We rent out robot welding cells, and I want our own positioner in them: a floor-standing tilt-and-turn table that holds the work in front of the robot and runs as two extra servo axes of its controller. Count on 200 a year at about €6,500 each in parts and labour. Renters are hard on kit. They program axes into the end of travel and cover everything in spatter and grinding dust, and the unit then sits in our store for three months and still has to know its zero. A motor has to be changeable on site without lifting the tilting part out.

It carries 200 kg, with the centre of that load up to 300 mm off the turning axis and 300 mm above the table. Tilt is 90° each way at 45°/s or better, turn at least a full turn each way at 70°/s or better. Work 700 mm across has to swing through all of that without touching the machine or the floor. The table rim should come back within ±0.2 mm. If power drops, the full load stays where it is. Welding current is 400 A at 60% duty, and none of it may go through bearings or gears.

Our fixtures bolt down with six M16 on a 512 mm circle. The robot cabinet gives 200 V three-phase, 3.8 kW for both axes together, and contains the servo drives, brake supply and stop circuit. Its leads end in M23 plugs, power and encoder separate for each axis, plus one 70 mm² welding return. Standing level, the unit has to fit 1,300 by 650 mm without the plugs, with the table top no higher than 800 mm for loading. Keep it under 350 kg so our small trucks can move it. We can drill the customer's floor.

**Design reasoning**

**What 200 kg asks of each axis**

The load weighs 1,962 N. On the turning axis it asks most with the table upright: 1,962 × 0.3 = 590 N m. The tilt axis depends on how high the table stands above it. I end at 242 mm, so the load's centre is 542 up and 300 out, a lever of 619 mm and 1,215 N m near 61° of tilt. With an estimated 160 N m from the cradle itself, the peak is about 1,360 N m.

**A high table between two uprights**

A single arm would save an upright. Its one bearing would then carry the load at 644 mm and some 150 kg of cradle and drive at 344 mm, or 1,770 N m of overturning besides the tilt torque. With a second upright and a plain ball bearing on the far side, that moment becomes two modest forces.

A dropped table, level with the tilt axis, would cut the tilt torque. But work 700 mm across must then pass between the cheeks. With two 20 mm cheeks and today's side gaps of 57 and 31 mm, the uprights stand 828 mm apart inside instead of 634, and the machine grows from 1,158 to 1,352 mm. The limit is 1,300.

So the table goes above the uprights. Their tops are arcs of 172 mm about the tilt axis and the walls reach 184 mm to each side, while the table top never comes nearer the axis than 242. The work clears the walls by 58 mm. With the axis 450 mm above the floor, 700 mm work at full tilt hangs 100 mm clear of it. The table top lies at 692 mm.

A free-standing base would need 3,740 N m / 0.28 m, or 1,360 kg, to hold the drive's peak. That breaks the mass limit, so four M12 anchors hold it, 602 by 520 mm apart.

**Two drives from one family**

±0.2 mm at the rim, up to 366 mm from the tilt axis, is 1.9 arc minutes. A worm gear is cheaper, but one worn to 5 arc minutes moves the rim 0.5 mm, and rental gears do wear. I take cycloidal reducers, which bring their own main bearings.

The same reducer on both axes would be simplest. The smaller one is rated at 1,078 N m, and tilt asks 26% more. So tilt gets an RV-160N class unit, 156:1 and 1,600 N m, and turn an RV-110E class unit, 111:1.

- Tilt: 15 N m × 156 × 0.8 = 1,870 N m from a 2.3 kW motor. The reducer limits this to 1,600, of which the load takes 85%.
- Turn: 9.55 × 111 × 0.8 = 848 N m from 1.5 kW; I count on 840, of which the load takes 70%.

Just under 1,500 rpm these give 55 and 80°/s. Their ratings add up to 3.8 kW; the full load at full speed asks at most (1,360 × 0.96 + 590 × 1.40) / 0.8 = 2.7 kW at the shafts. Both motors have the same 130 mm flange, so both adapters follow one design. Each has a 20 N m brake; the load puts 1,360 / 156 = 8.7 N m on the tilt motor's shaft and 5.3 on the other.

A pilot centres each hub on its reducer. One 10 mm dowel clocks it in a radial slot, which lets the dowel's distance from the axis vary, so a replacement reducer fits any hub without reaming. Twelve M10 screws at 38 kN carry 12 × 38 × 0.15 × 0.069 = 4.7 kN m by friction on the tilt hub, above the 3,740 N m peak.

On the far side a 6014 bearing slides in its housing, so the reducer alone locates the cradle along the tilt axis.

**Keeping 400 A out of the bearings**

The faceplate is bare steel, insulated from its steel hub by a 4 mm laminate disc. Laminate cups insulate its twelve screws. These are tightened to only 10 kN, which is 55 MPa on the laminate, so three dowels in laminate bushes carry the torque: 2,500 / (3 × 0.068) = 12 kN each at the peak. Each dowel bears on 11 × 10 mm of its bush, so the laminate there sees about 110 MPa. Its strength under such reversing blows must be worked out before release; if it falls short, the dowels must be thicker or more.

A brass plunger presses on the faceplate's underside, 210 mm from the axis, and takes the current away. Its spring gives 100 N new and 74 N after 10 mm of wear, where a groove marks the end. The holder hangs on a laminate plate. Since no cable crosses the turning axis, that axis needs no stop.

**Cables across the tilt axis**

A slip ring for 400 A would eat into the price, and 90° each way doesn't need one. Two motor cables and the welding return pass through the hollow idler shaft and hang in a wide loop in the idler cover. Over about 450 mm they twist 200° a metre, so they must be robot cables. The tilt motor's cables run down a steel duct and under the deck to the same connector box.

The encoders are absolute, backed by two lithium cells. Three months at 0.1 mA is 0.22 Ah, a small part of one AA cell. No limit switches are needed.

**When someone programs it into the stop**

A steel post on the drive cheek, with a TPU buffer, meets a welded block 5° past each end of the range. I estimate 70 J of motion at full speed and load, and from that alone 43 kN at 135 mm, or 5,800 N m. The reducer should bear 8,000. The anchors see 5,800 / 0.52 / 2 = 5.6 kN each. But over the buffer's 6 mm a drive still pushing at its peak adds 3,740 × 0.006 / 0.135 = 166 J, so the true forces are higher. The controller therefore gets a locked travel limit at 90° each way, which brakes the tilt ahead of the buffer. To stop 70 J within those 5° takes 70 / 0.087 = 800 N m besides the load's 1,360, and the drive has 3,740. A wrong zero would defeat that limit, so the stop, the hub's screws and dowel, the reducer and the anchors must also be sized again for the drive's push and the load's weight.

**Plate, castings and sheet at 200 a year**

Base and cradle are S235, mostly laser-cut plate, welded and stress-relieved: uprights 16 mm, walls 12, top plate 20. The 20 mm cheeks are screwed and dowelled on. A cast frame would need large patterns for 200 a year. Welding distorts plate, so the seats are cut afterwards. Each upright has 2 mm to face away, and the idler side's bore is cut from the drive side's finished seat.

The motor adapters are sand-cast in ductile iron, because turning one from solid wastes about 60% of the steel. Hubs and shaft are turned C45. Covers are 2 mm DC01, cut, folded or rolled and welded. Louvres on the tilt cover open downward, so falling spatter stays out. Below the brush plate the turn cover's front window would stand open over 108 by 133 mm and let spatter onto the cables. A guard of 2 mm laminate, held by four screws, shuts it. Its 22 mm slot for the welding cable is open to one side, so the guard slides off past the cable.

Motors, reducers, bearing, seals, dowels and connectors are bought.

**Assembly, and a motor change on site**

The cradle is built upside down on the bench, so its reducer and adapter drop in and lie there while they are screwed. It is hoisted between the uprights on two eye bolts. The tilt reducer then enters through the drive upright from outside, and the idler shaft, housing and bearing follow from the other end.

For a tilt motor, the cover lifts off two hooks and the motor draws straight out. For the turn motor, the spatter guard and the brush come off and the lower cover draws off past its cables at full tilt; back at level, the motor drops 135 mm and leaves over the 100 mm sill. An axis without its motor has no brake, so the load comes off and the cradle is propped first. A 10 mm pin resets each zero.

**Against the brief**

The model still has the stop, the tilt hub's screws and dowel, the tilt reducer and the anchors as first sized.

- 200 kg at 300/300 mm: met on torque, 1,360 of 1,600 and 590 of 840 N m. The turn reducer's bearings also see 1,962 × 0.479 = 940 N m of tilting moment; to be checked against the chosen make's rating.
- Travel: met, ±90° and ±360°. Speed: met, 55 and 80°/s.
- 700 mm work: met, 58 mm from the walls and 100 from the floor.
- Rim within ±0.2 mm: to be tested.
- Load held without power: met for a standing load; stopping distance to be tested.
- 400 A kept out of bearings: met by layout; insulation and brush heating to be tested.
- Fixtures and plugs: met, with six M16 on 512 mm, four M23 sockets and one welding socket. Supply: 2.7 kW at the shafts in steady running. At peak torque and full speed the tilt alone would take 3,740 × 0.96 / 0.8 = 4.5 kW, so the controller must limit acceleration to keep both axes within 3.8; the draw while accelerating is then to be tested.
- Size: met, 1,158 by 560 mm, table at 692. Mass: met, about 300 kg.
- Zero after three months: met by the sum above.
- Motor change with the cradle in place: met.
- Overrun: not met until the stop and the parts that take its blow are sized for a wrong zero, then to be tested. Life in spatter and dust: to be tested.
- €6,500: not costed; prices of the bought parts and the hours of labour must be added up before release. Flat welded plate, one motor flange, twisting cables and no slip ring serve it.

The weak spots are mine. The high table costs torque. The spatter guard keeps heat in as well, so the turn motor's temperature must be tested with the guard on, and a little spatter can still pass beside the welding cable; the slot needs a slit silicone flap, which isn't in the model yet. Brush and twisting cables wear and need inspection. After an overrun the stop screw must be retightened and the buffer looked at.

design.py (build123d, millimetres) builds the pieces and their assembly, and ends with product, the parts list, where each made piece names the folder of its shop programs. Its other words: bodies: what moves as one, the first standing still; joins: how the copies of a body hold; joints: a tree, each at 0 in the pose drawn; stops: copies that meet at the end of a range; couples: gears, screws, belts and cables; springs: their two ends; cables: drawn only; order: each copy with the way it comes from, and how far; show: about six seconds of the product at work; stands: false if it is held, hung or bolted down; mounted: what a wall, door or bench holds; carries: the load of its use; yearly: how many are made in a year; spec: the ratings, loads, sizes and flows of such a product; turn: leaves its place by turning; drives: what moves each axis; tools: tool points with their payload; unit: two parts of one bought reducer or screw. Part 1 of 3:

FILE: design.py
"""Two-axis servo welding positioner for 200 kg: a welded U-base, a tilting cradle and a turning faceplate."""

import math
from collections import namedtuple
from functools import cache

from build123d import *


# Axes
AXIS_Z = 450
TILT_RANGE, TURN_RANGE = 90, 360
TILT_RATIO, TURN_RATIO = 156, 111
PAYLOAD_KG, LOAD_OFF, LOAD_UP = 200, 300, 300  # the rated load's centre, off the table's axis and above its top
TABLE_POSE = -32

# Screws: pitch, clearance hole, and head diameter and key of a cap screw
PITCH = {3: 0.5, 5: 0.8, 6: 1, 8: 1.25, 10: 1.5, 12: 1.75, 16: 2}
CLEAR = {5: 5.5, 6: 6.6, 8: 9, 10: 11, 12: 13.5, 16: 17.5}
CAP_HEAD = {5: (8.5, 4), 6: (10, 5), 8: (13, 6), 10: (16, 8), 12: (18, 10), 16: (24, 14)}
BUTTON_HEAD = {3: (5.7, 1.65, 2), 5: (9.5, 2.75, 3), 6: (10.5, 3.3, 4)}
WASHER_T, LOCK_WASHER_T, SEAL_WASHER_T = 1.6, 0.8, 1
RIVET_D, RIVET_L, RIVET_PLAIN, RIVET_HEAD_D, RIVET_HEAD_T = 7, 10, 3, 10, 1  # M5 rivet nut; hatch, spatter guard and lid are clamped on its flat head
LEAD_IN = 1
EDGE_BREAK = 0.3  # on the cut edges that a hand meets; milled on the cheeks, brushed by hand on what is too large to tumble
PILOT_PLAY, SEAT_PLAY = 0.04, 0.12  # in bored and in milled seats
SEAM = 0.2

# Base weldment
BASE_X, BASE_W = 13, 690
FLOOR_T, FLOOR_D = 10, 392
FOOT_W, FOOT_Y, FOOT_R = 88, 280, 6
ANCHOR_D, ANCHOR_Y = 14, 260
FOOT_X = (BASE_W - FOOT_W) / 2
UPRIGHT_R, UPRIGHT_T, UPRIGHT_SPAN = 172, 16, 666
WALL_T, WALL_LEG, WALL_R, WALL_TOP, WALL_TOP_R, SILL_Z = 12, 44, 150, 450, 8, 100
DECK_T, DECK_Z = 8, 85
GUSSET_T, GUSSET_L, GUSSET_H, GUSSET_TOE, GUSSET_LAND, GUSSET_PITCH = 10, 62, 53, 16, 8, 55
DRIVE_X, IDLER_X = BASE_X + UPRIGHT_SPAN / 2, BASE_X - UPRIGHT_SPAN / 2
UPRIGHT_SPOT = 2  # both seats are faced in the welded base, deep enough to clean up its distortion
BUSH_HOLE, BUSH_WALL, BUSH_RIM, BUSH_RIM_T, RUBBER_SQUEEZE = (46, 34), 2, 2.5, 2, 0.8
RISER_X, RISER_Y, RISER_Z, OUTLET_Z = 304, 110, 280, 38
DUCT_W, DUCT_D, DUCT_FLANGE, DUCT_TOP, DUCT_L = 58, 48, 18, 303, 217
DUCT_HOLES = [(x, y) for x in (-40, 40) for y in (53, 173)]
CONDUIT_W, CONDUIT_H, CONDUIT_WALL, CONDUIT_L = 60, 50, 2, 572

# Cradle
CRADLE_W, CRADLE_D, TOP_T, TOP_Z = 506, 250, 20, 637
LUG_T, LUG_H = 16, 60
RIB_T, RIB_Y, RIB_LAND, RIB_SNIPE = 10, 38, 5, 8
TOP_SPOT = 1
LIFT_HOLES = [(s * 170, -s * 80) for s in (-1, 1)]
CHEEK_T, CHEEK_UP, CHEEK_DOWN, CHEEK_R = 20, 163, 137, 65
CHEEK_SCREWS = [(y, 139) for y in (-88, 0, 88)]
CHEEK_DOWELS, CHEEK_DOWEL_D, CHEEK_DOWEL_L = [(y, 148) for y in (-108, 108)], 8, 30
LUG_DOWEL_D = CHEEK_DOWEL_D - 0.02
UNDER_Z = TOP_Z - TOP_T
CHEEK_X = CRADLE_W / 2 + CHEEK_T

# What differs between the drives: a reducer of the RV-160N class and a 2.3 kW motor tilt, one of the RV-110E class and a 1.5 kW motor turn
Drive = namedtuple("Drive", "case_d flange_d pcd screws output_z stator_l")
TILT = Drive(case_d=202, flange_d=238, pcd=222, screws=24, output_z=50, stator_l=200)
TURN = Drive(case_d=208, flange_d=244, pcd=226, screws=12, output_z=35, stator_l=150)

# Cycloidal reducers, from the mounting face toward the output
CASE_REAR, CASE_FLANGE_T, SPOT_MARGIN = 54, 20, 2
CASE_DOWEL_D, CASE_DOWEL_L, CASE_DOWEL_IN = 8, 40, 12  # one dowel clocks the case and its adapter
TILT_X, TURN_Z = DRIVE_X - UPRIGHT_SPOT, UNDER_Z + TOP_SPOT
MAIN_BORE, MAIN_OD, MAIN_W, MAIN_INSET, PIN_RING_D = 152, 188, 18, (2, 42), 172  # two angular main bearings, in from the rear and from the output
OUTPUT_SEAL_D, OUTPUT_SEAL_W = 196, 8
OUTPUT_D, OUTPUT_PROUD, OUTPUT_TAP = 180, 6, 22
PILOT_D, PILOT_H, PILOT_DEPTH = 80, 4, 5
OUTPUT_GROUP = [(58, 13), (80, 24)]  # radius and half angle of the two pairs in each group of screws
# Each hub is centred by its pilot and clocked by one hardened dowel, which stands in the output and lies in a radial slot
# Friction under the screws carries more than the rated torque: 4700 Nm on the tilt hub at 38 kN a screw, and 1240 Nm on the table hub at 10
# An overrun's motion alone leaves 16 kN to the tilt dowel and the peak 19 kN to the table hub's; each bears 66
OUTPUT_DOWEL_D, OUTPUT_DOWEL_R, OUTPUT_DOWEL_AT, OUTPUT_DOWEL_DEPTH, TILT_DOWEL_L, TURN_DOWEL_L = 10, 68, 120, 23, 60, 35
SLOT_W, SLOT_TRAVEL = OUTPUT_DOWEL_D + 0.02, 1  # either way along the radius
CRANK_WAY_D, CRANK_WAY_PCD = 8, 54
OUTPUT_RING, MOTOR_RING = (86, 2.5), (110, 2.5)
CASE_CORD, CASE_GROOVE, CASE_RING_Z, RING_DEPTH, RING_W = 3, 2.4, -45, 1.9, 3.3
PINION_HUB_D, PINION_HUB_L, PINION_SHANK_D, PINION_D, PINION_FACE, PINION_END = 40, 53, 24, 26, 14, 24

# AC servo motors with a 130 flange, from the flange face
MOTOR_W, MOTOR_DIAGONAL, MOTOR_FLANGE_T, MOTOR_PCD = 130, 126, 12, 145
MOTOR_SPIGOT_D, MOTOR_SPIGOT_H = 110, 6
BRAKE_L, ENCODER_L, ENCODER_D = 40, 26, 100
SHAFT_D, SHAFT_L, ROTOR_D, ROTOR_ENDS, TAIL_D = 22, 55, 78, 25, 16
ROTOR_JOURNAL, ROTOR_BEARING_OD, ROTOR_BEARING_W, ROTOR_BEARING_INSET = 25, 52, 15, 4  # two 6205 bearings
KEY_W, KEY_H, KEY_L, KEY_SEAT, KEY_Z = 8, 7, 40, 4, 31
PLUG_Y, POWER_PLUG_INSET = 85, 35
PLUG_THREAD, PLUG_THREAD_L, PLUG_D, PLUG_L, PLUG_GAP = 23, 12, 27, 46, 2

# Motor adapters, from the reducer's mounting face
ADAPTER_FLOOR, ADAPTER_BACK, MOTOR_Z, ADAPTER_NECK_D, ADAPTER_RIM = -57, -66, -84, 180, 9
CLOCK_D, CLOCK_DEPTH = 8.2, 10
SEAL_D, SEAL_W, SEAL_THROAT, SEAL_PRESS = 55, 8, 46, 0.3  # DIN 3760
SEAL_Z = MOTOR_Z + MOTOR_SPIGOT_H + 1
MOTOR_TAP, MOTOR_DRILL = 16, 20
# Grease goes in behind each reducer, through its adapter, and out in front of it, from the top of a well in its hub
GREASE_IN, WELL_D, WELL_TOP = (-77, 0), 50, 11
PORT_Z, PORT_D, PORT_M, PORT_PITCH, PORT_TAP, PORT_PLUG_L = 7, 7, 8, 1, 11, 8

# Tilt hub and hard stops
HUB_T = TILT_X - TILT.output_z - CHEEK_X
# A buffered post, spigoted into the drive cheek, meets a block welded to the upright 5 degrees past each end of the range
# An overrun at full speed and load brings 70 J: 6 of the buffer's 12 and 43 kN, so 5800 Nm at a reducer that bears 8000, and 73 kN in a screw tightened to 110
# That is the motion alone; the drive's push and the load's weight after a wrong zero are still to be sized for
STOP_R, STOP_AT, STOP_TILT = 135, -50, 95
STOP_SPIGOT_D, STOP_SPIGOT_L, STOP_SEAT, STOP_FOOT_D, STOP_FOOT_L, STOP_M, STOP_TAP, STOP_DRILL = 28, 9, 10, 44, 15, 16, 33, 39
STOP_WASHER = (17, 45, 6)  # DIN 6340, hardened; it bears on the full cheek round the post's seat
BUFFER_D, BUFFER_BORE, BUFFER_L = 58, 34, 38
BLOCK_T, BLOCK_H, BLOCK_L, BLOCK_LAND = 25, 40, 46, 16

# Each zero is set with a 10 h6 pin: through the drive cheek into its upright, and through the top plate into the faceplate
ZERO_D, ZERO_DEPTH, TILT_ZERO_AT, TURN_ZERO_R, TURN_ZERO_AT = 10, 10, -130, 180, 160

# Idler side, with a 6014 bearing whose outer ring slides in its housing, as the reducer alone locates the cradle
BEARING_BORE, BEARING_OD, BEARING_W, BEARING_INSET, BEARING_FLOAT = 70, 110, 20, 17, 2
BALL_D, BALL_PCD, RACE_GAP = 12, 90, 7
COLLAR_D, COLLAR_SEAT, IDLER_PCD, IDLER_TAP, IDLER_DRILL = 80, 4, 56, 16, 19
CLIP_GROOVE_D, CLIP_GROOVE_W, CLIP_T, CLIP_OD, IDLER_NOSE = 67, 2.65, 2.5, 79, 8  # DIN 471, 70 x 2.5
HOUSING_SPIGOT_D, HOUSING_SPIGOT_L, HOUSING_D, HOUSING_T, HOUSING_LIP_D, HOUSING_PCD, CAP_T = 140, 22, 180, 10, 100, 160, 6
HOUSING_X = IDLER_X + UPRIGHT_SPOT
JOURNAL_Z = -CHEEK_X - HOUSING_X - BEARING_INSET
# The tube ends short of the rotation cover, which so comes off past it; a split grommet bridges the gap
TUBE_D, TUBE_WALL, TUBE_X, TUBE_L, TUBE_PLAY = 42, 2, -137, 156, 0.2
TUBE_BORE = TUBE_D - 2 * TUBE_WALL
BELL_D, BELL_Z = 58, TUBE_L - TUBE_X - CHEEK_X  # past the tube the shaft opens out, so that the cables begin their bend inside it
GRIP_L, GRIP_HEAD_L, MOUTH_BORE, MOUTH_L, MOUTH_PRESS = 16, 13, 34, 10, 0.08
M5_TAP, M5_DRILL = 11.5, 13.5

# Faceplate and its insulation
TABLE_D, TABLE_T, TABLE_Z = 550, 21, 671
FIXTURE_PCD, FIXTURE_M, FIXTURE_AT = 512, 16, -11
DISC_T, DISC_PILOT_D, DISC_PILOT_H, DISC_RECESS = 4, 60, 3, 3.5
TABLE_HUB_T = TABLE_Z - DISC_T - TURN_Z - TURN.output_z
TABLE_CBORE_D, TABLE_CBORE, TABLE_HOLE_D = 23, 16, 13
# Each table screw bears on a steel washer in an insulating cup: 20 Nm gives 10 kN, which is 55 MPa on the laminate; the load lifts 2 kN a screw
SLEEVE_RIM_D, SLEEVE_RIM_T, SLEEVE_BORE, SLEEVE_L, CUP_D, CUP_H = 22.8, 2, 10.5, 8, 20.2, 13.8
TABLE_WASHER = (10.5, 20, 2)
SPATTER_CAP_T, SPATTER_SKIRT = 1.8, 7  # a cap shuts each counterbore, just under the table top
# Three hardened dowels in the hub carry the torque on to the faceplate, 12 kN each at the peak; their insulating bushes are bonded into the faceplate as they stand on them
TABLE_DOWEL_PCD, TABLE_DOWEL_L = 136, 28
DOWEL_BUSH_D, DOWEL_BUSH_L, DOWEL_BUSH_FLOOR, DOWEL_BUSH_PLAY, DOWEL_BUSH_HOLE_D, DOWEL_POCKET = 16, 18, 2.5, 0.1, 16.5, 14.5

# Earth brush
PAD_W, PAD_H, PAD_T, PAD_SCREW_X, PAD_CBORE_D, PAD_CBORE = 140, 117, 12, 58, 13, 7.6
PAD_TAP, PAD_DRILL = 13, 16
NUT_POCKET_D, NUT_POCKET = 20, 7
HOLDER_W, HOLDER_H, HOLDER_T, HOLDER_Z, HOLDER_SCREW_X = 96, 44, 10, 543, 28
BRUSH_Y, BARREL_D, BARREL_Z, BARREL_L = -210, 38, 503, 95
PLUNGER_D, STEM_D, PLUNGER_PLAY, BARREL_FLOOR = 26, 16, 0.15, 23
TERMINAL_M, TERMINAL_Z, TERMINAL_L, TERMINAL_WASHER_T, LUG_RING_T, LUG_AT, LUG_REACH = 10, 492, 17, 2, 4, 112, 46
LUG_EYE_D, LUG_BARREL_D = 22, 16
RELIEF_D, RELIEF_W = 7.7, 3
GUIDE_Z, GUIDE_SEAT_D, GUIDE_FLAT, GUIDE_W, GUIDE_DEPTH = 514, 12, 1.5, 6.2, 3  # the guide screw runs in a keyway
BRUSH_DOWN, BRUSH_WEAR, WEAR_MARK_D, WEAR_MARK_W = 6, 10, 24, 1  # the plunger is spent when its face reaches the groove
SPRING_WIRE, SPRING_OD, SPRING_COILS, SPRING_FREE, SPRING_L = 2.2, 23, 10, 82, 44  # 100 N new and 74 N spent
SPRING_Z = BARREL_Z + BARREL_FLOOR
PAD_Y = -CRADLE_D / 2 - PAD_T
WEB_L = PAD_Y - HOLDER_T - BRUSH_Y - BARREL_D / 2

# Sheet covers
SHEET_T, BEND_R = 2, 2
LOUVRE_L, LOUVRE_W, LOUVRE_H, LOUVRE_PITCH = 50, 12, 5, 22
ARCH_R, ARCH_FLANGE_R, ARCH_SCREW_R, ARCH_SCREW_UP, ARCH_SCREW_LOW = 138, 155, 147, 15, 22
TILT_COVER_L, TILT_COVER_DROP = 392, 190
HOOKS, HOOK_REACH, HOOK_DOWN, HOOK_SLOT, HOOK_LIFT = [(x, -85) for x in (-123, 123)], 11, 4, 7.4, 10
SHOULDER_D, SHOULDER_L, SHOULDER_HEAD_D, SHOULDER_HEAD_T, SHOULDER_THREAD_L = 7, 3, 11, 2.7, 7  # DIN 923 M5
TILT_LOUVRE_COLUMNS = [70 + 123 * i for i in range(3)]
TILT_LOUVRE_ROWS = [-39 - LOUVRE_PITCH * i for i in range(7)]
IDLER_COVER_L, IDLER_COVER_DROP = 80, 105
NOTCH_W, NOTCH_H, NOTCH_RELIEF = 160, 5, 3
HOOD_W, HOOD_H, HOOD_CORNER = 260, 308, 33
HOOD_LOUVRE_Y = {1: 35, -1: 54}  # on the drive side, and either side of the slot
HOOD_LOUVRE_ROWS = [-31 - LOUVRE_PITCH * i for i in range(10)]
WINDOW_W, WINDOW_TOP, WINDOW_BOTTOM = 108, -59, -230  # shut by the brush plate and, below it, the spatter guard
GUARD_W, GUARD_H, GUARD_Z, GUARD_SCREW, GUARD_SLOT, GUARD_SLOT_W = 156, 144, -170, (66, 58), (-34, -138), 22  # the slot passes the welding cable
EAR_X, EAR_Y, EAR_TIP, EAR_SCREW, EAR_TAP, EAR_DRILL = 145, 60, 6, (136, 106), 12, 15.5
HATCH_W, HATCH_SCREW_X, HATCH_SCREW_Z = 146, 83, (-24, -154, -284)  # service hatch at the back
# The cables' hole runs up to the rim as a slot: at full tilt, with the guard and the brush off, the cover draws straight off and the harness stays
HOOD_HOLE_D, HOOD_HOLE_Z = TUBE_D + 2, AXIS_Z - UNDER_Z
HOOD_FRONT = HOOD_W - 2 * HOOD_CORNER

# Connector box, cable clamp and battery board, low on the idler side
BOX_Y, BOX_W, BOX_D, BOX_FLANGE, BOX_BOTTOM, BOX_TOP, BOX_FLOOR_GAP, BOX_HOLE_D = 22, 234, 80, 22, 15, 344, 1, 6.5
BOX_HOLES = [(x, z) for x in (-129, 129) for z in (45, 300)]
# The M23 sockets come on their finished leads: each is pushed through from inside, by way of the lid's opening, and its nut goes on outside
SOCKET_THREAD, SOCKET_THREAD_L, SOCKET_FLANGE_D, SOCKET_L, SOCKET_NUT_T = 25, 6, 30, 18, 5
WELD_SOCKET_THREAD, WELD_SOCKET_L = 30, 16
SOCKETS = {"tilt power": (70, 45), "tilt encoder": (114, 45), "turn power": (-16, 105), "turn encoder": (28, 105)}
WELD_SOCKET, EARTH_POINT, BOX_STUD, STUD_L = (-62, 105), (-30, 45), (-65, 45), 12
CLAMP_W, CLAMP_H, CLAMP_T, CLAMP_Y, CLAMP_Z, CLAMP_SCREW_Y, CLAMP_NIP = 124, 20, 15, -16, 175, 54, 1
BOARD_W, BOARD_H, BOARD_T, BOARD_R, BOARD_Y, BOARD_Z, BOARD_HOLE_D = 96, 66, 1.6, 3, 55, 235, 3.2
LID_W, LID_H, LID_R, OPENING_W, OPENING_H = 152, 150, 6, 110, 130  # the board comes out on its lid
LID_HOLES = [(x, y) for x in (-66, 66) for y in (-55, 55)]
BOARD_HOLES = [(x, y) for x in (-43, 43) for y in (-28, 28)]
CELL_Y, BOARD_PLUGS = (20, 0), [(-14, -23), (18, -23)]
CELL_PEG, CELL_PEG_D = (23.24, 6), 2.64  # Keystone 2460 AA holder
STANDOFF_D, STANDOFF_L = 4.2, 8
# Each cable of the cradle: its diameter, its place in the idler tube (y, z), at the foot of its bend (y) and in the clamp (from its middle)
WELD_D, POWER_D, SIGNAL_D = 15, 11, 9
HARNESS = {"weld": (WELD_D, (-8, 3), -28, -40), "turn power": (POWER_D, (4, -9.5), -4, 0), "turn encoder": (SIGNAL_D, (9, 5), 18, 40)}
LOOP_X, LOOP_BEND = -384, 7.5  # they hang this far out in the idler cover, bent at so many diameters


def polar(radius, angle):
    return radius * math.cos(math.radians(angle)), radius * math.sin(math.radians(angle))


def circle_of(pcd, count, start=0):
    return [polar(pcd / 2, start + 360 * i / count) for i in range(count)]


def arch_screws(drop):
    low = [(s * ARCH_SCREW_R, ARCH_SCREW_LOW - drop) for s in (-1, 1)]
    return [polar(ARCH_SCREW_R, 90), *low, *[(s * ARCH_SCREW_R, ARCH_SCREW_UP) for s in (-1, 1)]]


def case_holes(drive):
    return circle_of(drive.pcd, drive.screws, 180 / drive.screws)


def case_dowel(drive):
    return drive.pcd / 2, 0


def case_ring(drive):
    return drive.case_d - 2 * CASE_GROOVE, CASE_CORD


def main_bearings(drive):
    return MAIN_INSET[0] - CASE_REAR, drive.output_z - MAIN_INSET[1]


def rotor_bearings(drive):
    return ROTOR_BEARING_INSET - drive.stator_l, -ROTOR_BEARING_INSET - ROTOR_BEARING_W


def power_plug_z(drive):
    return POWER_PLUG_INSET - drive.stator_l


def encoder_plug_z(drive):
    return -drive.stator_l - BRAKE_L - ENCODER_L / 2


def upended(points):
    """A pattern of the tilt drive, as it lies on the drive cheek and the drive upright."""
    return [(y, x) for x, y in points]


# Hole patterns
OUTPUT_HOLES = [polar(r, group + s * a) for group in (0, 120, 240) for r, a in OUTPUT_GROUP for s in (-1, 1)]
OUTPUT_DOWEL = polar(OUTPUT_DOWEL_R, OUTPUT_DOWEL_AT)
HUB_SLOT = [polar(OUTPUT_DOWEL_R + s * SLOT_TRAVEL, OUTPUT_DOWEL_AT) for s in (-1, 1)]
TABLE_DOWELS = circle_of(TABLE_DOWEL_PCD, 3, 60)
MOTOR_HOLES = circle_of(MOTOR_PCD, 4, 45)
IDLER_HOLES = circle_of(IDLER_PCD, 8, 22.5)
HOUSING_HOLES = circle_of(HOUSING_PCD, 6)
FIXTURE_HOLES = circle_of(FIXTURE_PCD, 6, FIXTURE_AT)
EAR_HOLES = [(sx * EAR_SCREW[0], sy * EAR_SCREW[1]) for sx in (-1, 1) for sy in (-1, 1)]
CHEEK_STOP, TILT_ZERO = polar(STOP_R, STOP_AT), polar(STOP_R, TILT_ZERO_AT)
TOP_PLATE_ZERO, TABLE_ZERO = polar(TURN_ZERO_R, -TURN_ZERO_AT), polar(TURN_ZERO_R, TURN_ZERO_AT - TABLE_POSE)
DRIVE_CHEEK_HOLES, DRIVE_CHEEK_SLOT = upended(OUTPUT_HOLES), upended(HUB_SLOT)
# On each upright, as seen from outside
DRIVE_M5 = [*arch_screws(TILT_COVER_DROP), *HOOKS, *[(RISER_Y + x, DUCT_TOP - y - AXIS_Z) for x, y in DUCT_HOLES]]
DRIVE_M10, DRIVE_DOWEL = upended(case_holes(TILT)), upended([case_dowel(TILT)])
DRIVE_BUSH, IDLER_BUSH = (RISER_Y, RISER_Z - AXIS_Z), (-RISER_Y, OUTLET_Z - AXIS_Z)
IDLER_CROWN, *IDLER_M5 = [*arch_screws(IDLER_COVER_DROP), *[(x - BOX_Y, z - AXIS_Z) for x, z in BOX_HOLES], *[(s * CLAMP_SCREW_Y - CLAMP_Y, CLAMP_Z - AXIS_Z) for s in (-1, 1)]]
IDLER_EARTH = (-EARTH_POINT[0], EARTH_POINT[1] - AXIS_Z)

UP = (Align.CENTER, Align.CENTER, Align.MIN)
DOWN = (Align.CENTER, Align.CENTER, Align.MAX)


# Sketches and features that several pieces share
def chamfered(corners):
    """The points of an outline; a corner with a third number is broken by that much."""
    points = []
    for before, corner, after in zip([corners[-1], *corners], corners, [*corners[1:], corners[0]]):
        if len(corner) == 2:
            points.append(corner)
            continue
        for other in (before, after):
            share = corner[2] / math.dist(corner[:2], other[:2])
            points.append(tuple(c + (o - c) * share for c, o in zip(corner[:2], other[:2])))
    return points


def section(corners):
    """Half the section of a turned piece, as (radius, z)."""
    with BuildSketch(Plane.XZ) as half:
        Polygon(*chamfered(corners), align=None)
    return half.sketch


def arch(radius, drop):
    """A half circle about the origin on straight sides."""
    with BuildSketch() as shape:
        with BuildLine():
            Polyline((-radius, 0), (-radius, -drop), (radius, -drop), (radius, 0))
            ThreePointArc((radius, 0), (0, radius), (-radius, 0))
        make_face()
    return shape.sketch


def holes(points, d):
    """Holes right through, along z."""
    with Locations(*points):
        Hole(d / 2)


def break_edges(plate):
    """Breaks the outline of both faces of a flat plate."""
    faces = plate.faces().sort_by(Axis.Z)
    chamfer([*faces[0].outer_wire().edges(), *faces[-1].outer_wire().edges()], EDGE_BREAK)


def break_rims(sheet):
    """Breaks both edges of each cut face of a folded or rolled sheet."""
    def across(edge):
        return edge.geom_type == GeomType.LINE and abs(edge.length - SHEET_T) < 0.001

    rims = [face.edges() for face in sheet.faces() if any(map(across, face.edges()))]
    chamfer([edge for rim in rims for edge in rim if not across(edge)], EDGE_BREAK)


def blind_taps(places, d, tapped, drilled):
    """Tapped holes that enter against the z of each place."""
    with Locations(*places):
        Cylinder(d / 2, tapped, align=DOWN, mode=Mode.SUBTRACT)
        Cylinder((d - PITCH[d]) / 2, drilled, align=DOWN, mode=Mode.SUBTRACT)


def seat(d, top, depth):
    """A bored seat on the z axis with its lead-in, down from top."""
    revolve(section([(0, top), (d / 2 + LEAD_IN, top), (d / 2, top - LEAD_IN), (d / 2, top - depth), (0, top - depth)]), Axis.Z, mode=Mode.SUBTRACT)


def faced_seat(bore, flange, top, spot):
    """A seat right through a plate, with a land for the flange that it takes."""
    with Locations((0, 0, top)):
        Hole((flange + SPOT_MARGIN) / 2, spot)
    seat(bore, top - spot, top)


def oval(place, grown=0, angle=0):
    """The hole of a cable bush, or an outline beside it."""
    with BuildSketch() as shape:
        with Locations(place):
            SlotOverall(BUSH_HOLE[0] + 2 * grown, BUSH_HOLE[1] + 2 * grown, rotation=angle)
    return shape.sketch


def dowel_slot(ends):
    with BuildSketch() as shape:
        SlotCenterPoint((Vector(ends[0]) + Vector(ends[1])) / 2, ends[1], SLOT_W)
    return shape.sketch


def from_below(points, z):
    return [Location((x, y, z), (180, 0, 0)) for x, y in points]


@cache
def louvre_hood(lip_break=0):
    with BuildPart() as hood:
        with BuildSketch(Plane.YZ):
            Polygon((-LOUVRE_W / 2, 0), (LOUVRE_W / 2, 0), (-LOUVRE_W / 2, LOUVRE_H), align=None)
        extrude(amount=LOUVRE_L / 2, both=True)
        with BuildSketch(Plane.XZ):
            Trapezoid(LOUVRE_L, LOUVRE_H, 45, align=(Align.CENTER, Align.MIN))
        extrude(amount=LOUVRE_W / 2, both=True, mode=Mode.INTERSECT)
        if lip_break:
            chamfer(hood.faces().sort_by(Axis.Y)[0].edges().sort_by(Axis.Z)[1:], lip_break)
    return hood.part


def louvres(places):
    """Louvres that rise along the z of each place and open against its y."""
    add([place * louvre_hood(EDGE_BREAK) for place in places])
    add([place * Pos(0, 0, -SHEET_T) * louvre_hood() for place in places], mode=Mode.SUBTRACT)


# Base weldment
def make_floor_plate():
    with BuildPart() as plate:
        with BuildSketch() as outline:
            Rectangle(BASE_W, FLOOR_D)
            with GridLocations(2 * FOOT_X, 0, 2, 1):
                Rectangle(FOOT_W, 2 * FOOT_Y)
            fillet(outline.vertices(), FOOT_R)
            with GridLocations(2 * FOOT_X, 2 * ANCHOR_Y, 2, 2):
                Circle(ANCHOR_D / 2, mode=Mode.SUBTRACT)
        extrude(amount=FLOOR_T)
        break_edges(plate)
    return plate.part


def make_deck():
    with BuildPart() as deck:
        Box(UPRIGHT_SPAN - 2 * UPRIGHT_T, 2 * UPRIGHT_R, DECK_T, align=UP)
        extrude(oval((RISER_X - BASE_X, RISER_Y), angle=90), DECK_T, mode=Mode.SUBTRACT)
    return deck.part


def make_conduit():
    with BuildPart() as conduit:
        with BuildSketch():
            RectangleRounded(CONDUIT_W, CONDUIT_H, 2 * CONDUIT_WALL)
            RectangleRounded(CONDUIT_W - 2 * CONDUIT_WALL, CONDUIT_H - 2 * CONDUIT_WALL, CONDUIT_WALL, mode=Mode.SUBTRACT)
        extrude(amount=CONDUIT_L)
    return conduit.part


def make_wall():
    with BuildPart() as wall:
        with BuildSketch() as outline:
            Rectangle(BASE_W, WALL_TOP - FLOOR_T, align=(Align.CENTER, Align.MIN))
            with Locations((0, SILL_Z - FLOOR_T)):
                Rectangle(BASE_W - 2 * WALL_LEG, WALL_TOP, align=(Align.CENTER, Align.MIN), mode=Mode.SUBTRACT)
            fillet(outline.vertices().group_by(Axis.Y)[1], WALL_R)
            fillet(outline.vertices().group_by(Axis.Y)[-1].sort_by(Axis.X)[1:3], WALL_TOP_R)
        extrude(amount=WALL_T)
        break_edges(wall)
    return wall.part


def make_gusset():
    with BuildPart() as gusset:
        with BuildSketch():
            Polygon((0, 0), (GUSSET_L, 0), (GUSSET_L, GUSSET_TOE), (GUSSET_LAND, GUSSET_H), (0, GUSSET_H), align=None)
        extrude(amount=GUSSET_T)
    return gusset.part


def make_stop_block():
    with BuildPart() as block:
        with BuildSketch():
            Polygon((0, 0), (BLOCK_L, 0), (BLOCK_L, BLOCK_LAND), (BLOCK_LAND, BLOCK_H), (0, BLOCK_H), align=None)
        extrude(amount=BLOCK_T)
    return block.part


def make_drive_upright():
    with BuildPart() as upright:
        extrude(arch(UPRIGHT_R, AXIS_Z - FLOOR_T), UPRIGHT_T, dir=(0, 0, 1))
        break_edges(upright)
        faced_seat(TILT.case_d + SEAT_PLAY, TILT.flange_d, UPRIGHT_T, UPRIGHT_SPOT)
        holes(DRIVE_M10, 10)
        holes(DRIVE_DOWEL, CASE_DOWEL_D)
        holes([TILT_ZERO], ZERO_D)
        holes(DRIVE_M5, 5)
        extrude(oval(DRIVE_BUSH), UPRIGHT_T, mode=Mode.SUBTRACT)
    return upright.part


def make_idler_upright():
    with BuildPart() as upright:
        extrude(arch(UPRIGHT_R, AXIS_Z - FLOOR_T), UPRIGHT_T, dir=(0, 0, 1))
        break_edges(upright)
        faced_seat(HOUSING_SPIGOT_D, HOUSING_D, UPRIGHT_T, UPRIGHT_SPOT)
        holes([*HOUSING_HOLES, IDLER_EARTH], 8)
        holes([IDLER_CROWN], 5)
        blind_taps([(x, y, UPRIGHT_T) for x, y in IDLER_M5], 5, M5_TAP, M5_DRILL)
        extrude(oval(IDLER_BUSH), UPRIGHT_T, mode=Mode.SUBTRACT)
    return upright.part


# Cradle
def make_top_plate():
    """Built with its underside up, from where the reducer enters."""
    with BuildPart() as plate:
        Box(CRADLE_W, CRADLE_D, TOP_T, align=UP)
        break_edges(plate)
        faced_seat(TURN.case_d + SEAT_PLAY, TURN.flange_d, TOP_T, TOP_SPOT)
        holes([*case_holes(TURN), *LIFT_HOLES], 10)
        holes([case_dowel(TURN)], CASE_DOWEL_D)
        holes([TOP_PLATE_ZERO], ZERO_D)
        blind_taps([(x, y, TOP_T) for x, y in EAR_HOLES], 6, EAR_TAP, EAR_DRILL)
        blind_taps([Location((s * PAD_SCREW_X, CRADLE_D / 2, TOP_T / 2), (-90, 0, 0)) for s in (-1, 1)], 6, PAD_TAP, PAD_DRILL)
    return plate.part


def make_cradle_rib():
    """Its corner is sniped to clear the lug's weld."""
    with BuildPart() as rib:
        with BuildSketch():
            Polygon(*chamfered([(0, 0, RIB_SNIPE), (LUG_H, 0), (LUG_H, RIB_LAND), (RIB_LAND, LUG_H), (0, LUG_H)]), align=None)
        extrude(amount=RIB_T)
    return rib.part


def make_lug():
    """Built about the tilt axis, like the cheek that is screwed to it."""
    with BuildPart() as lug:
        with Locations((0, UNDER_Z - AXIS_Z - LUG_H / 2)):
            Box(CRADLE_D, LUG_H, LUG_T, align=UP)
        break_edges(lug)
        holes(CHEEK_SCREWS, 12)
        holes(CHEEK_DOWELS, LUG_DOWEL_D)
    return lug.part


def cheek_outline():
    with BuildSketch() as outline:
        with Locations((0, CHEEK_UP)):
            Rectangle(CRADLE_D, CHEEK_UP + CHEEK_DOWN, align=(Align.CENTER, Align.MAX))
        fillet(outline.vertices().group_by(Axis.Y)[0], CHEEK_R)
    return outline.sketch


def make_drive_cheek():
    with BuildPart() as cheek:
        extrude(cheek_outline(), CHEEK_T)
        break_edges(cheek)
        seat(PILOT_D, CHEEK_T, PILOT_DEPTH)
        holes(CHEEK_SCREWS, CLEAR[12])
        holes(CHEEK_DOWELS, CHEEK_DOWEL_D)
        holes(DRIVE_CHEEK_HOLES, CLEAR[10])
        extrude(dowel_slot(DRIVE_CHEEK_SLOT), CHEEK_T, dir=(0, 0, 1), mode=Mode.SUBTRACT)
        holes([TILT_ZERO], ZERO_D)
        with Locations((*CHEEK_STOP, CHEEK_T)):
            CounterBoreHole(CLEAR[STOP_M] / 2, STOP_SPIGOT_D / 2, STOP_SEAT)
            Cone(STOP_SPIGOT_D / 2, STOP_SPIGOT_D / 2 + LEAD_IN, LEAD_IN, align=DOWN, mode=Mode.SUBTRACT)
    return cheek.part


def make_idler_cheek():
    with BuildPart() as cheek:
        extrude(cheek_outline(), CHEEK_T)
        break_edges(cheek)
        seat(COLLAR_D, CHEEK_T, COLLAR_SEAT)
        holes([(0, 0)], HOOD_HOLE_D)
        holes(CHEEK_SCREWS, CLEAR[12])
        holes(CHEEK_DOWELS, CHEEK_DOWEL_D)
        holes(IDLER_HOLES, CLEAR[6])
    return cheek.part


# Turned pieces of the two joints
def hub_section(thickness, pilot, height):
    """A hub on a reducer's output, with a pilot on each face and the grease well in the lower one."""
    low, high, rim = (PILOT_D - PILOT_PLAY) / 2, (pilot - PILOT_PLAY) / 2, OUTPUT_D / 2
    return [
        (0, WELL_TOP), (WELL_D / 2, WELL_TOP), (WELL_D / 2, -PILOT_H, LEAD_IN), (low, -PILOT_H, LEAD_IN), (low, 0), (rim, 0, LEAD_IN),
        (rim, thickness, LEAD_IN), (high, thickness), (high, thickness + height, LEAD_IN), (0, thickness + height),
    ]


def adapter_section(drive):
    return [
        (SEAL_THROAT / 2, SEAL_Z + SEAL_W), (SEAL_D / 2, SEAL_Z + SEAL_W), (SEAL_D / 2, SEAL_Z, LEAD_IN),
        (MOTOR_SPIGOT_D / 2, SEAL_Z), (MOTOR_SPIGOT_D / 2, MOTOR_Z + RING_DEPTH, 0.5),
        (MOTOR_SPIGOT_D / 2 + RING_W, MOTOR_Z + RING_DEPTH), (MOTOR_SPIGOT_D / 2 + RING_W, MOTOR_Z),
        (ADAPTER_NECK_D / 2, MOTOR_Z, LEAD_IN), (ADAPTER_NECK_D / 2, ADAPTER_BACK),
        (drive.pcd / 2 + ADAPTER_RIM, ADAPTER_BACK, LEAD_IN), (drive.pcd / 2 + ADAPTER_RIM, -CASE_FLANGE_T, LEAD_IN),
        (drive.case_d / 2, -CASE_FLANGE_T, LEAD_IN), (drive.case_d / 2, ADAPTER_FLOOR), (SEAL_THROAT / 2, ADAPTER_FLOOR, LEAD_IN),
    ]


HUB_SECTION = hub_section(HUB_T, PILOT_D, PILOT_H)
TABLE_HUB_SECTION = hub_section(TABLE_HUB_T, DISC_PILOT_D, DISC_PILOT_H)
DISC_SECTION = [
    (0, DISC_RECESS), (DISC_PILOT_D / 2, DISC_RECESS), (DISC_PILOT_D / 2, 0, LEAD_IN), (OUTPUT_D / 2, 0, 0.5), (OUTPUT_D / 2, DISC_T, 0.5),
    ((PILOT_D - PILOT_PLAY) / 2, DISC_T), ((PILOT_D - PILOT_PLAY) / 2, DISC_T + PILOT_H, LEAD_IN), (0, DISC_T + PILOT_H),
]
JOURNAL_R = (BEARING_BORE + 0.02) / 2  # k6
CLIP_Z = JOURNAL_Z + BEARING_W
IDLER_SECTION = [
    ((TUBE_D + TUBE_PLAY) / 2, -COLLAR_SEAT, LEAD_IN), ((COLLAR_D - PILOT_PLAY) / 2, -COLLAR_SEAT, LEAD_IN),
    ((COLLAR_D - PILOT_PLAY) / 2, JOURNAL_Z, LEAD_IN), (JOURNAL_R, JOURNAL_Z),
    (JOURNAL_R, CLIP_Z + IDLER_NOSE, LEAD_IN), (BELL_D / 2, CLIP_Z + IDLER_NOSE, 2), (BELL_D / 2, BELL_Z), ((TUBE_D + TUBE_PLAY) / 2, BELL_Z, LEAD_IN),
]
HOUSING_SECTION = [
    (HOUSING_LIP_D / 2, -HOUSING_SPIGOT_L), ((HOUSING_SPIGOT_D - SEAT_PLAY) / 2, -HOUSING_SPIGOT_L, LEAD_IN), ((HOUSING_SPIGOT_D - SEAT_PLAY) / 2, 0),
    (HOUSING_D / 2, 0, LEAD_IN), (HOUSING_D / 2, HOUSING_T, LEAD_IN), ((BEARING_OD + 0.02) / 2, HOUSING_T, LEAD_IN),  # H7
    ((BEARING_OD + 0.02) / 2, -BEARING_INSET - BEARING_FLOAT), (HOUSING_LIP_D / 2, -BEARING_INSET - BEARING_FLOAT),
]
CAP_NOSE = HOUSING_T - (BEARING_W - BEARING_INSET + BEARING_FLOAT)
CAP_SECTION = [
    (HOUSING_LIP_D / 2, -CAP_NOSE), ((BEARING_OD - 0.1) / 2, -CAP_NOSE, LEAD_IN), ((BEARING_OD - 0.1) / 2, 0),
    (HOUSING_D / 2, 0, LEAD_IN), (HOUSING_D / 2, CAP_T, LEAD_IN), (HOUSING_LIP_D / 2, CAP_T, LEAD_IN),
]
STOP_CORE_D, STOP_L = BUFFER_BORE + RUBBER_SQUEEZE, STOP_FOOT_L + BUFFER_L
STOP_SECTION = [
    (0, -STOP_SPIGOT_L), ((STOP_SPIGOT_D - PILOT_PLAY) / 2, -STOP_SPIGOT_L, LEAD_IN), ((STOP_SPIGOT_D - PILOT_PLAY) / 2, 0), (STOP_FOOT_D / 2, 0, 0.5),
    (STOP_FOOT_D / 2, STOP_FOOT_L, 0.5), (STOP_CORE_D / 2, STOP_FOOT_L), (STOP_CORE_D / 2, STOP_L, 2), (0, STOP_L),
]
TUBE_SECTION = [(TUBE_BORE / 2, 0, 0.8), (TUBE_D / 2, 0, 0.5), (TUBE_D / 2, TUBE_L, 0.5), (TUBE_BORE / 2, TUBE_L, 0.8)]
SLEEVE_SECTION = [
    (SLEEVE_BORE / 2, -SLEEVE_L), (TABLE_HOLE_D / 2 - 0.1, -SLEEVE_L, 0.3), (TABLE_HOLE_D / 2 - 0.1, 0), (SLEEVE_RIM_D / 2, 0, 0.3),
    (SLEEVE_RIM_D / 2, CUP_H), (CUP_D / 2, CUP_H, 0.3), (CUP_D / 2, SLEEVE_RIM_T), (SLEEVE_BORE / 2, SLEEVE_RIM_T),
]
DOWEL_BUSH_BORE, DOWEL_BUSH_DEPTH = OUTPUT_DOWEL_D + 0.02, DOWEL_BUSH_L - DOWEL_BUSH_FLOOR
DOWEL_BUSH_SECTION = [
    (0, DOWEL_BUSH_DEPTH), (DOWEL_BUSH_BORE / 2, DOWEL_BUSH_DEPTH), (DOWEL_BUSH_BORE / 2, 0, 0.5), ((DOWEL_BUSH_D - DOWEL_BUSH_PLAY) / 2, 0, 0.3),
    ((DOWEL_BUSH_D - DOWEL_BUSH_PLAY) / 2, DOWEL_BUSH_L, LEAD_IN), (0, DOWEL_BUSH_L),
]


def ported_hub(corners, thickness, dowels=()):
    with BuildPart() as hub:
        revolve(section(corners), Axis.Z)
        holes(OUTPUT_HOLES, CLEAR[10])
        extrude(dowel_slot(HUB_SLOT), thickness, dir=(0, 0, 1), mode=Mode.SUBTRACT)
        if dowels:
            holes(dowels, OUTPUT_DOWEL_D)
        with Locations(Location((OUTPUT_D / 2, 0, PORT_Z), (0, 90, 0))):
            Cylinder(PORT_D / 2, OUTPUT_D / 2, align=DOWN, mode=Mode.SUBTRACT)
            Cylinder(PORT_M / 2, PORT_TAP, align=DOWN, mode=Mode.SUBTRACT)
    return hub.part


def make_tilt_hub():
    return ported_hub(HUB_SECTION, HUB_T)


def make_table_hub():
    return ported_hub(TABLE_HUB_SECTION, TABLE_HUB_T, TABLE_DOWELS)


def adapter(drive):
    with BuildPart() as body:
        revolve(section(adapter_section(drive)), Axis.Z)
        holes(case_holes(drive), CLEAR[10])
        holes([GREASE_IN], 8)
        with Locations((*case_dowel(drive), -CASE_FLANGE_T)):
            Hole(CLOCK_D / 2, CLOCK_DEPTH)
        blind_taps(from_below(MOTOR_HOLES, MOTOR_Z), 8, MOTOR_TAP, MOTOR_DRILL)
    return body.part


def make_tilt_adapter():
    return adapter(TILT)


def make_motor_adapter():
    return adapter(TURN)


def make_idler_shaft():
    with BuildPart() as shaft:
        revolve(section(IDLER_SECTION), Axis.Z)
        groove = [(CLIP_GROOVE_D / 2, CLIP_Z), (COLLAR_D / 2, CLIP_Z), (COLLAR_D / 2, CLIP_Z + CLIP_GROOVE_W), (CLIP_GROOVE_D / 2, CLIP_Z + CLIP_GROOVE_W)]
        revolve(section(groove), Axis.Z, mode=Mode.SUBTRACT)
        blind_taps(from_below(IDLER_HOLES, -COLLAR_SEAT), 6, IDLER_TAP, IDLER_DRILL)
    return shaft.part


def make_bearing_housing():
    with BuildPart() as housing:
        revolve(section(HOUSING_SECTION), Axis.Z)
        holes(HOUSING_HOLES, CLEAR[8])
    return housing.part


def make_bearing_cap():
    with BuildPart() as cap:
        revolve(section(CAP_SECTION), Axis.Z)
        holes(HOUSING_HOLES, CLEAR[8])
    return cap.part


def make_stop_post():
    with BuildPart() as post:
        revolve(section(STOP_SECTION), Axis.Z)
        blind_taps(from_below([(0, 0)], -STOP_SPIGOT_L), STOP_M, STOP_TAP, STOP_DRILL)
    return post.part


def make_stop_buffer():
    return ring(BUFFER_BORE, BUFFER_D, BUFFER_L)


def make_cable_tube():
    with BuildPart() as tube:
        revolve(section(TUBE_SECTION), Axis.Z)
    return tube.part


# Faceplate
def make_faceplate():
    with BuildPart() as table:
        Cylinder(TABLE_D / 2, TABLE_T, align=UP)
        chamfer(table.edges().filter_by(GeomType.CIRCLE), LEAD_IN)
        pilot = [(0, 0), (PILOT_D / 2 + LEAD_IN, 0), (PILOT_D / 2, LEAD_IN), (PILOT_D / 2, PILOT_DEPTH), (0, PILOT_DEPTH)]
        revolve(section(pilot), Axis.Z, mode=Mode.SUBTRACT)
        with Locations(*[(x, y, TABLE_T) for x, y in OUTPUT_HOLES]):
            CounterBoreHole(TABLE_HOLE_D / 2, TABLE_CBORE_D / 2, TABLE_CBORE)
        with Locations(*[(x, y, TABLE_T) for x, y in FIXTURE_HOLES]):
            CounterSinkHole(FIXTURE_M / 2, FIXTURE_M / 2 + LEAD_IN, counter_sink_angle=90)
        with Locations(*TABLE_DOWELS):
            Cylinder(DOWEL_BUSH_D / 2, DOWEL_POCKET, align=UP, mode=Mode.SUBTRACT)
        with Locations(TABLE_ZERO):
            Cylinder(ZERO_D / 2, ZERO_DEPTH, align=UP, mode=Mode.SUBTRACT)
    return table.part


def make_insulating_disc():
    with BuildPart() as disc:
        revolve(section(DISC_SECTION), Axis.Z)
        holes(OUTPUT_HOLES, TABLE_HOLE_D)
        holes(TABLE_DOWELS, DOWEL_BUSH_HOLE_D)
    return disc.part


def make_dowel_bush():
    with BuildPart() as bush:
        revolve(section(DOWEL_BUSH_SECTION), Axis.Z)
    return bush.part


def make_insulating_sleeve():
    with BuildPart() as sleeve:
        revolve(section(SLEEVE_SECTION), Axis.Z)
    return sleeve.part


# Earth brush
PAD_TOP_HOLES = [(s * PAD_SCREW_X, -TOP_T / 2) for s in (-1, 1)]
PAD_HOLDER_HOLES = [(s * HOLDER_SCREW_X, HOLDER_Z - TOP_Z) for s in (-1, 1)]
BARREL_SECTION = [(STEM_D / 2, 0), (BARREL_D / 2, 0, LEAD_IN), (BARREL_D / 2, BARREL_L, LEAD_IN), (PLUNGER_D / 2, BARREL_L, LEAD_IN), (PLUNGER_D / 2, BARREL_FLOOR), (STEM_D / 2, BARREL_FLOOR)]
PLUNGER_L, PLUNGER_NECK = TABLE_Z - TERMINAL_Z, SPRING_Z + SPRING_L - TERMINAL_Z
PLUNGER_SECTION = [
    (0, -TERMINAL_L), (TERMINAL_M / 2, -TERMINAL_L, 1.2), (TERMINAL_M / 2, 0), ((STEM_D - PLUNGER_PLAY) / 2, 0, 0.5), ((STEM_D - PLUNGER_PLAY) / 2, PLUNGER_NECK),
    ((PLUNGER_D - PLUNGER_PLAY) / 2, PLUNGER_NECK, LEAD_IN), ((PLUNGER_D - PLUNGER_PLAY) / 2, PLUNGER_L, LEAD_IN), (0, PLUNGER_L),
]
WEAR_MARK = (PLUNGER_L - BRUSH_WEAR, PLUNGER_L - BRUSH_WEAR + WEAR_MARK_W)
KEYWAY_ENDS = (GUIDE_Z - TERMINAL_Z - BRUSH_WEAR, GUIDE_Z - TERMINAL_Z + BRUSH_DOWN)


def make_brush_plate():
    with BuildPart() as plate:
        Box(PAD_W, PAD_H, PAD_T, align=(Align.CENTER, Align.MAX, Align.MIN))
        with Locations(*[(x, y, PAD_T) for x, y in PAD_TOP_HOLES]):
            CounterBoreHole(CLEAR[6] / 2, PAD_CBORE_D / 2, PAD_CBORE)
        with Locations(*from_below(PAD_HOLDER_HOLES, 0)):
            CounterBoreHole(CLEAR[8] / 2, NUT_POCKET_D / 2, NUT_POCKET)
    return plate.part


def make_holder_foot():
    with BuildPart() as foot:
        Box(HOLDER_W, HOLDER_H, HOLDER_T, align=UP)
        holes([(s * HOLDER_SCREW_X, 0) for s in (-1, 1)], CLEAR[8])
    return foot.part


def make_holder_web():
    with BuildPart() as web:
        Box(WEB_L, HOLDER_H, HOLDER_T, align=UP)
    return web.part


def make_holder_barrel():
    with BuildPart() as barrel:
        revolve(section(BARREL_SECTION), Axis.Z)
        with BuildSketch(Plane.XZ.offset(BARREL_D / 2)):
            with Locations((0, GUIDE_Z - BARREL_Z)):
                Circle(GUIDE_SEAT_D / 2)
        extrude(amount=-GUIDE_FLAT, mode=Mode.SUBTRACT)
        with BuildSketch(Plane.XZ):
            with Locations((0, GUIDE_Z - BARREL_Z)):
                Circle(3)
        extrude(amount=BARREL_D / 2, mode=Mode.SUBTRACT)
    return barrel.part


def make_brush_plunger():
    with BuildPart() as plunger:
        revolve(section(PLUNGER_SECTION), Axis.Z)
        for d, (low, high) in ((RELIEF_D, (-RELIEF_W, 0)), (WEAR_MARK_D, WEAR_MARK)):
            revolve(section([(d / 2, low), (PLUNGER_D, low), (PLUNGER_D, high), (d / 2, high)]), Axis.Z, mode=Mode.SUBTRACT)
        with BuildSketch(Plane.XZ.offset(STEM_D / 2)):
            with Locations((0, sum(KEYWAY_ENDS) / 2)):
                SlotCenterToCenter(BRUSH_DOWN + BRUSH_WEAR, GUIDE_W, rotation=90)
        extrude(amount=-GUIDE_DEPTH, mode=Mode.SUBTRACT)
    return plunger.part


def make_brush_spring():
    return ring(SPRING_OD - 2 * SPRING_WIRE, SPRING_OD, SPRING_L)


# Arched covers, built from the upright's face outward
def arched_shell(length, drop, columns=(), rows=()):
    with BuildPart() as shell:
        with BuildSketch(Plane.XY.offset(SHEET_T)):
            add(arch(ARCH_R, drop))
            add(arch(ARCH_R - SHEET_T, drop), mode=Mode.SUBTRACT)
        extrude(amount=length - SHEET_T)
        break_rims(shell)
        if columns:
            louvres([Plane((s * ARCH_R, y, z), x_dir=(0, 0, -s), z_dir=(s, 0, 0)).location for s in (-1, 1) for y in rows for z in columns])
    return shell.part

def arched_end(length, drop, notch=False):
    """The end wall and the floor, folded from one blank."""
    half = ARCH_R - SHEET_T - SEAM
    with BuildPart() as end:
        with BuildSketch(Plane.YZ) as fold:
            Polygon((-drop, SHEET_T), (SHEET_T - drop, SHEET_T), (SHEET_T - drop, length - SHEET_T), (half, length - SHEET_T), (half, length), (-drop, length), align=None)
            fillet(fold.vertices().sort_by_distance((SHEET_T - drop, length - SHEET_T))[0], BEND_R)
            fillet(fold.vertices().sort_by_distance((-drop, length))[0], BEND_R + SHEET_T)
        extrude(amount=half, both=True)
        extrude(arch(half, drop), length, dir=(0, 0, 1), mode=Mode.INTERSECT)
        if notch:
            with Locations((0, -drop, 0)):
                Box(NOTCH_W, NOTCH_H, length, align=(Align.CENTER, Align.MIN, Align.MIN), mode=Mode.SUBTRACT)
            with Locations((0, -drop, length)):
                Box(NOTCH_W - 2 * NOTCH_RELIEF, NOTCH_H, SHEET_T, align=(Align.CENTER, Align.MIN, Align.MAX))
        break_rims(end)
    return end.part


def arched_flange(drop, hooks=()):
    with BuildPart() as flange:
        with BuildSketch():
            add(arch(ARCH_FLANGE_R, drop))
            add(arch(ARCH_R - SHEET_T, drop), mode=Mode.SUBTRACT)
            for x, y in hooks:
                with Locations((x + math.copysign(SHEET_T, x), y - HOOK_DOWN)):
                    Rectangle(2 * (HOOK_REACH + SHEET_T), HOOK_REACH + HOOK_DOWN, align=(Align.CENTER, Align.MIN))
                with Locations((x, y - HOOK_DOWN)):
                    SlotCenterToCenter(2 * HOOK_DOWN, HOOK_SLOT, rotation=90, mode=Mode.SUBTRACT)
        extrude(amount=SHEET_T)
        break_edges(flange)
        holes(arch_screws(drop), CLEAR[5])
    return flange.part


def make_tilt_cover_shell():
    return arched_shell(TILT_COVER_L, TILT_COVER_DROP, TILT_LOUVRE_COLUMNS, TILT_LOUVRE_ROWS)


def make_tilt_cover_end():
    return arched_end(TILT_COVER_L, TILT_COVER_DROP)


def make_tilt_cover_flange():
    return arched_flange(TILT_COVER_DROP, HOOKS)


def make_idler_cover_shell():
    return arched_shell(IDLER_COVER_L, IDLER_COVER_DROP)


def make_idler_cover_end():
    return arched_end(IDLER_COVER_L, IDLER_COVER_DROP, notch=True)


def make_idler_cover_flange():
    return arched_flange(IDLER_COVER_DROP)


# Rotation cover, built down from the underside of the top plate
HATCH_HOLES = [(s * HATCH_SCREW_X, z) for s in (-1, 1) for z in HATCH_SCREW_Z]
GUARD_HOLES = [(sx * GUARD_SCREW[0], GUARD_Z + sz * GUARD_SCREW[1]) for sx in (-1, 1) for sz in (-1, 1)]
EAR_OUTLINE = [
    (HOOD_W / 2, EAR_Y), (EAR_X, EAR_Y), (EAR_X, CRADLE_D / 2), (HOOD_FRONT / 2 + EAR_TIP, CRADLE_D / 2),
    (HOOD_FRONT / 2 + EAR_TIP, CRADLE_D / 2 - EAR_TIP), (HOOD_W / 2, CRADLE_D / 2 - HOOD_CORNER),
]


def hood_outline(inset):
    with BuildSketch() as outline:
        Rectangle(HOOD_W, CRADLE_D)
        chamfer(outline.vertices(), HOOD_CORNER)
        fillet(outline.vertices(), BEND_R + SHEET_T)
        if inset:
            offset(amount=-inset)
    return outline.sketch


def make_rotation_cover_shell():
    with BuildPart() as shell:
        with BuildSketch():
            add(hood_outline(0))
            add(hood_outline(SHEET_T), mode=Mode.SUBTRACT)
            Rectangle(HATCH_W, CRADLE_D, align=(Align.CENTER, Align.MIN), mode=Mode.SUBTRACT)
        extrude(amount=-HOOD_H)
        with BuildSketch(Plane.XZ):
            with Locations((0, (WINDOW_TOP + WINDOW_BOTTOM) / 2)):
                Rectangle(WINDOW_W, WINDOW_TOP - WINDOW_BOTTOM)
        extrude(amount=CRADLE_D, mode=Mode.SUBTRACT)
        with BuildSketch(Plane.YZ):
            SlotCenterToCenter(-2 * HOOD_HOLE_Z, HOOD_HOLE_D, rotation=90)
        extrude(amount=-HOOD_W, mode=Mode.SUBTRACT)
        break_rims(shell)
        with BuildSketch(Plane.XZ):
            with Locations(*HATCH_HOLES):
                Circle(RIVET_D / 2)
        extrude(amount=-CRADLE_D, mode=Mode.SUBTRACT)
        with BuildSketch(Plane.XZ):
            with Locations(*GUARD_HOLES):
                Circle(RIVET_D / 2)
        extrude(amount=CRADLE_D, mode=Mode.SUBTRACT)
        louvres([Plane((s * HOOD_W / 2, side * y, z), x_dir=(0, s, 0), z_dir=(s, 0, 0)).location for s, y in HOOD_LOUVRE_Y.items() for z in HOOD_LOUVRE_ROWS for side in (-1, 1)])
    return shell.part


def make_rotation_cover_floor():
    with BuildPart() as floor:
        extrude(hood_outline(SHEET_T + SEAM), SHEET_T, dir=(0, 0, 1))
    return floor.part


def make_rotation_cover_ear():
    with BuildPart() as ear:
        with BuildSketch():
            Polygon(*EAR_OUTLINE, align=None)
        extrude(amount=SHEET_T)
        holes([EAR_SCREW], CLEAR[6])
    return ear.part


def make_rotation_cover_hatch():
    with BuildPart() as hatch:
        with BuildSketch():
            with Locations((0, -HOOD_H / 2)):
                RectangleRounded(HOOD_FRONT - 2 * SHEET_T, HOOD_H - 2 * SHEET_T, 4)
        extrude(amount=SHEET_T)
        break_edges(hatch)
        holes(HATCH_HOLES, CLEAR[5])
    return hatch.part


def make_spatter_guard():
    """Its slot is open to the side, so that it slides off past the welding cable."""
    with BuildPart() as guard:
        with BuildSketch():
            with Locations((0, GUARD_Z)):
                RectangleRounded(GUARD_W, GUARD_H, 4)
            with Locations((GUARD_SLOT[0] - GUARD_W / 2, GUARD_SLOT[1])):
                SlotCenterToCenter(GUARD_W, GUARD_SLOT_W, mode=Mode.SUBTRACT)
        extrude(amount=SHEET_T)
        break_edges(guard)
        holes(GUARD_HOLES, CLEAR[5])
    return guard.part


# Electrics; the box is built as seen from outside, with y up from the floor
BOX_OPENING = (BOX_Y - BOARD_Y, BOARD_Z)
BOX_FACE_HOLES = [
    *[((BOX_Y - y, z), SOCKET_THREAD + 0.3) for y, z in SOCKETS.values()],
    ((BOX_Y - WELD_SOCKET[0], WELD_SOCKET[1]), WELD_SOCKET_THREAD + 0.3),
    ((BOX_Y - BOX_STUD[0], BOX_STUD[1]), 5),
    *[((BOX_OPENING[0] + x, BOARD_Z + y), RIVET_D) for x, y in LID_HOLES],
]


def folded(corners, bends):
    """The section of a folded sheet; bends lists its inner and outer corners."""
    with BuildSketch() as fold:
        Polygon(*corners, align=None)
        for inner, outer in bends:
            fillet(fold.vertices().sort_by_distance(inner)[0], BEND_R)
            fillet(fold.vertices().sort_by_distance(outer)[0], BEND_R + SHEET_T)
    return fold.sketch


def hat(width, depth, flange, start, end):
    """A flanged channel along y, shut at start by a flap."""
    t, side, knee = SHEET_T, width / 2, BEND_R + SHEET_T
    corners = [(side + flange, 0), (side + flange, t), (side, t), (side, depth), (0, depth), (0, depth - t), (side - t, depth - t), (side - t, 0)]
    half = folded(corners, [((side, t), (side - t, 0)), ((side - t, depth - t), (side, depth))])
    corners = [(start, BOX_FLOOR_GAP), (start + t, BOX_FLOOR_GAP), (start + t, depth - t), (start + 2 * knee, depth - t), (start + 2 * knee, depth), (start, depth)]
    flap = folded(corners, [((start + t, depth - t), (start, depth))])
    with BuildPart() as channel:
        extrude(Plane.XZ.offset(-end) * half, end - start - knee, dir=(0, -1, 0))
        mirror(about=Plane.YZ)
        extrude(Plane.YZ * flap, side - knee, both=True)
    return channel.part


def make_cable_duct():
    channel = hat(DUCT_W, DUCT_D, DUCT_FLANGE, 0, DUCT_L)
    with BuildPart() as duct:
        add(channel)
        holes(DUCT_HOLES, BOX_HOLE_D)
    return duct.part


def make_connector_box():
    channel = hat(BOX_W, BOX_D, BOX_FLANGE, BOX_BOTTOM, BOX_TOP)
    with BuildPart() as box:
        add(channel)
        break_rims(box)
        holes(BOX_HOLES, BOX_HOLE_D)
        for place, d in BOX_FACE_HOLES:
            holes([place], d)
        with BuildSketch():
            with Locations(BOX_OPENING):
                RectangleRounded(OPENING_W, OPENING_H, LID_R)
        extrude(amount=BOX_D, mode=Mode.SUBTRACT)
    return box.part


def make_battery_lid():
    with BuildPart() as lid:
        with BuildSketch():
            RectangleRounded(LID_W, LID_H, LID_R)
        extrude(amount=SHEET_T)
        holes(LID_HOLES, CLEAR[5])
        holes(BOARD_HOLES, STANDOFF_D)
    return lid.part


def make_cable_clamp():
    """One half; the grooves are a little wider and shallower than their cables, so the pair grips without pinching."""
    with BuildPart() as clamp:
        Box(CLAMP_W, CLAMP_H, CLAMP_T, align=UP)
        with BuildSketch(Plane.XZ):
            for d, *_, y in HARNESS.values():
                with Locations((-y, CLAMP_T + CLAMP_NIP)):
                    Circle((d + CLAMP_NIP) / 2)
        extrude(amount=CLAMP_H, both=True, mode=Mode.SUBTRACT)
        holes([(s * CLAMP_SCREW_Y, 0) for s in (-1, 1)], CLEAR[5])
    return clamp.part
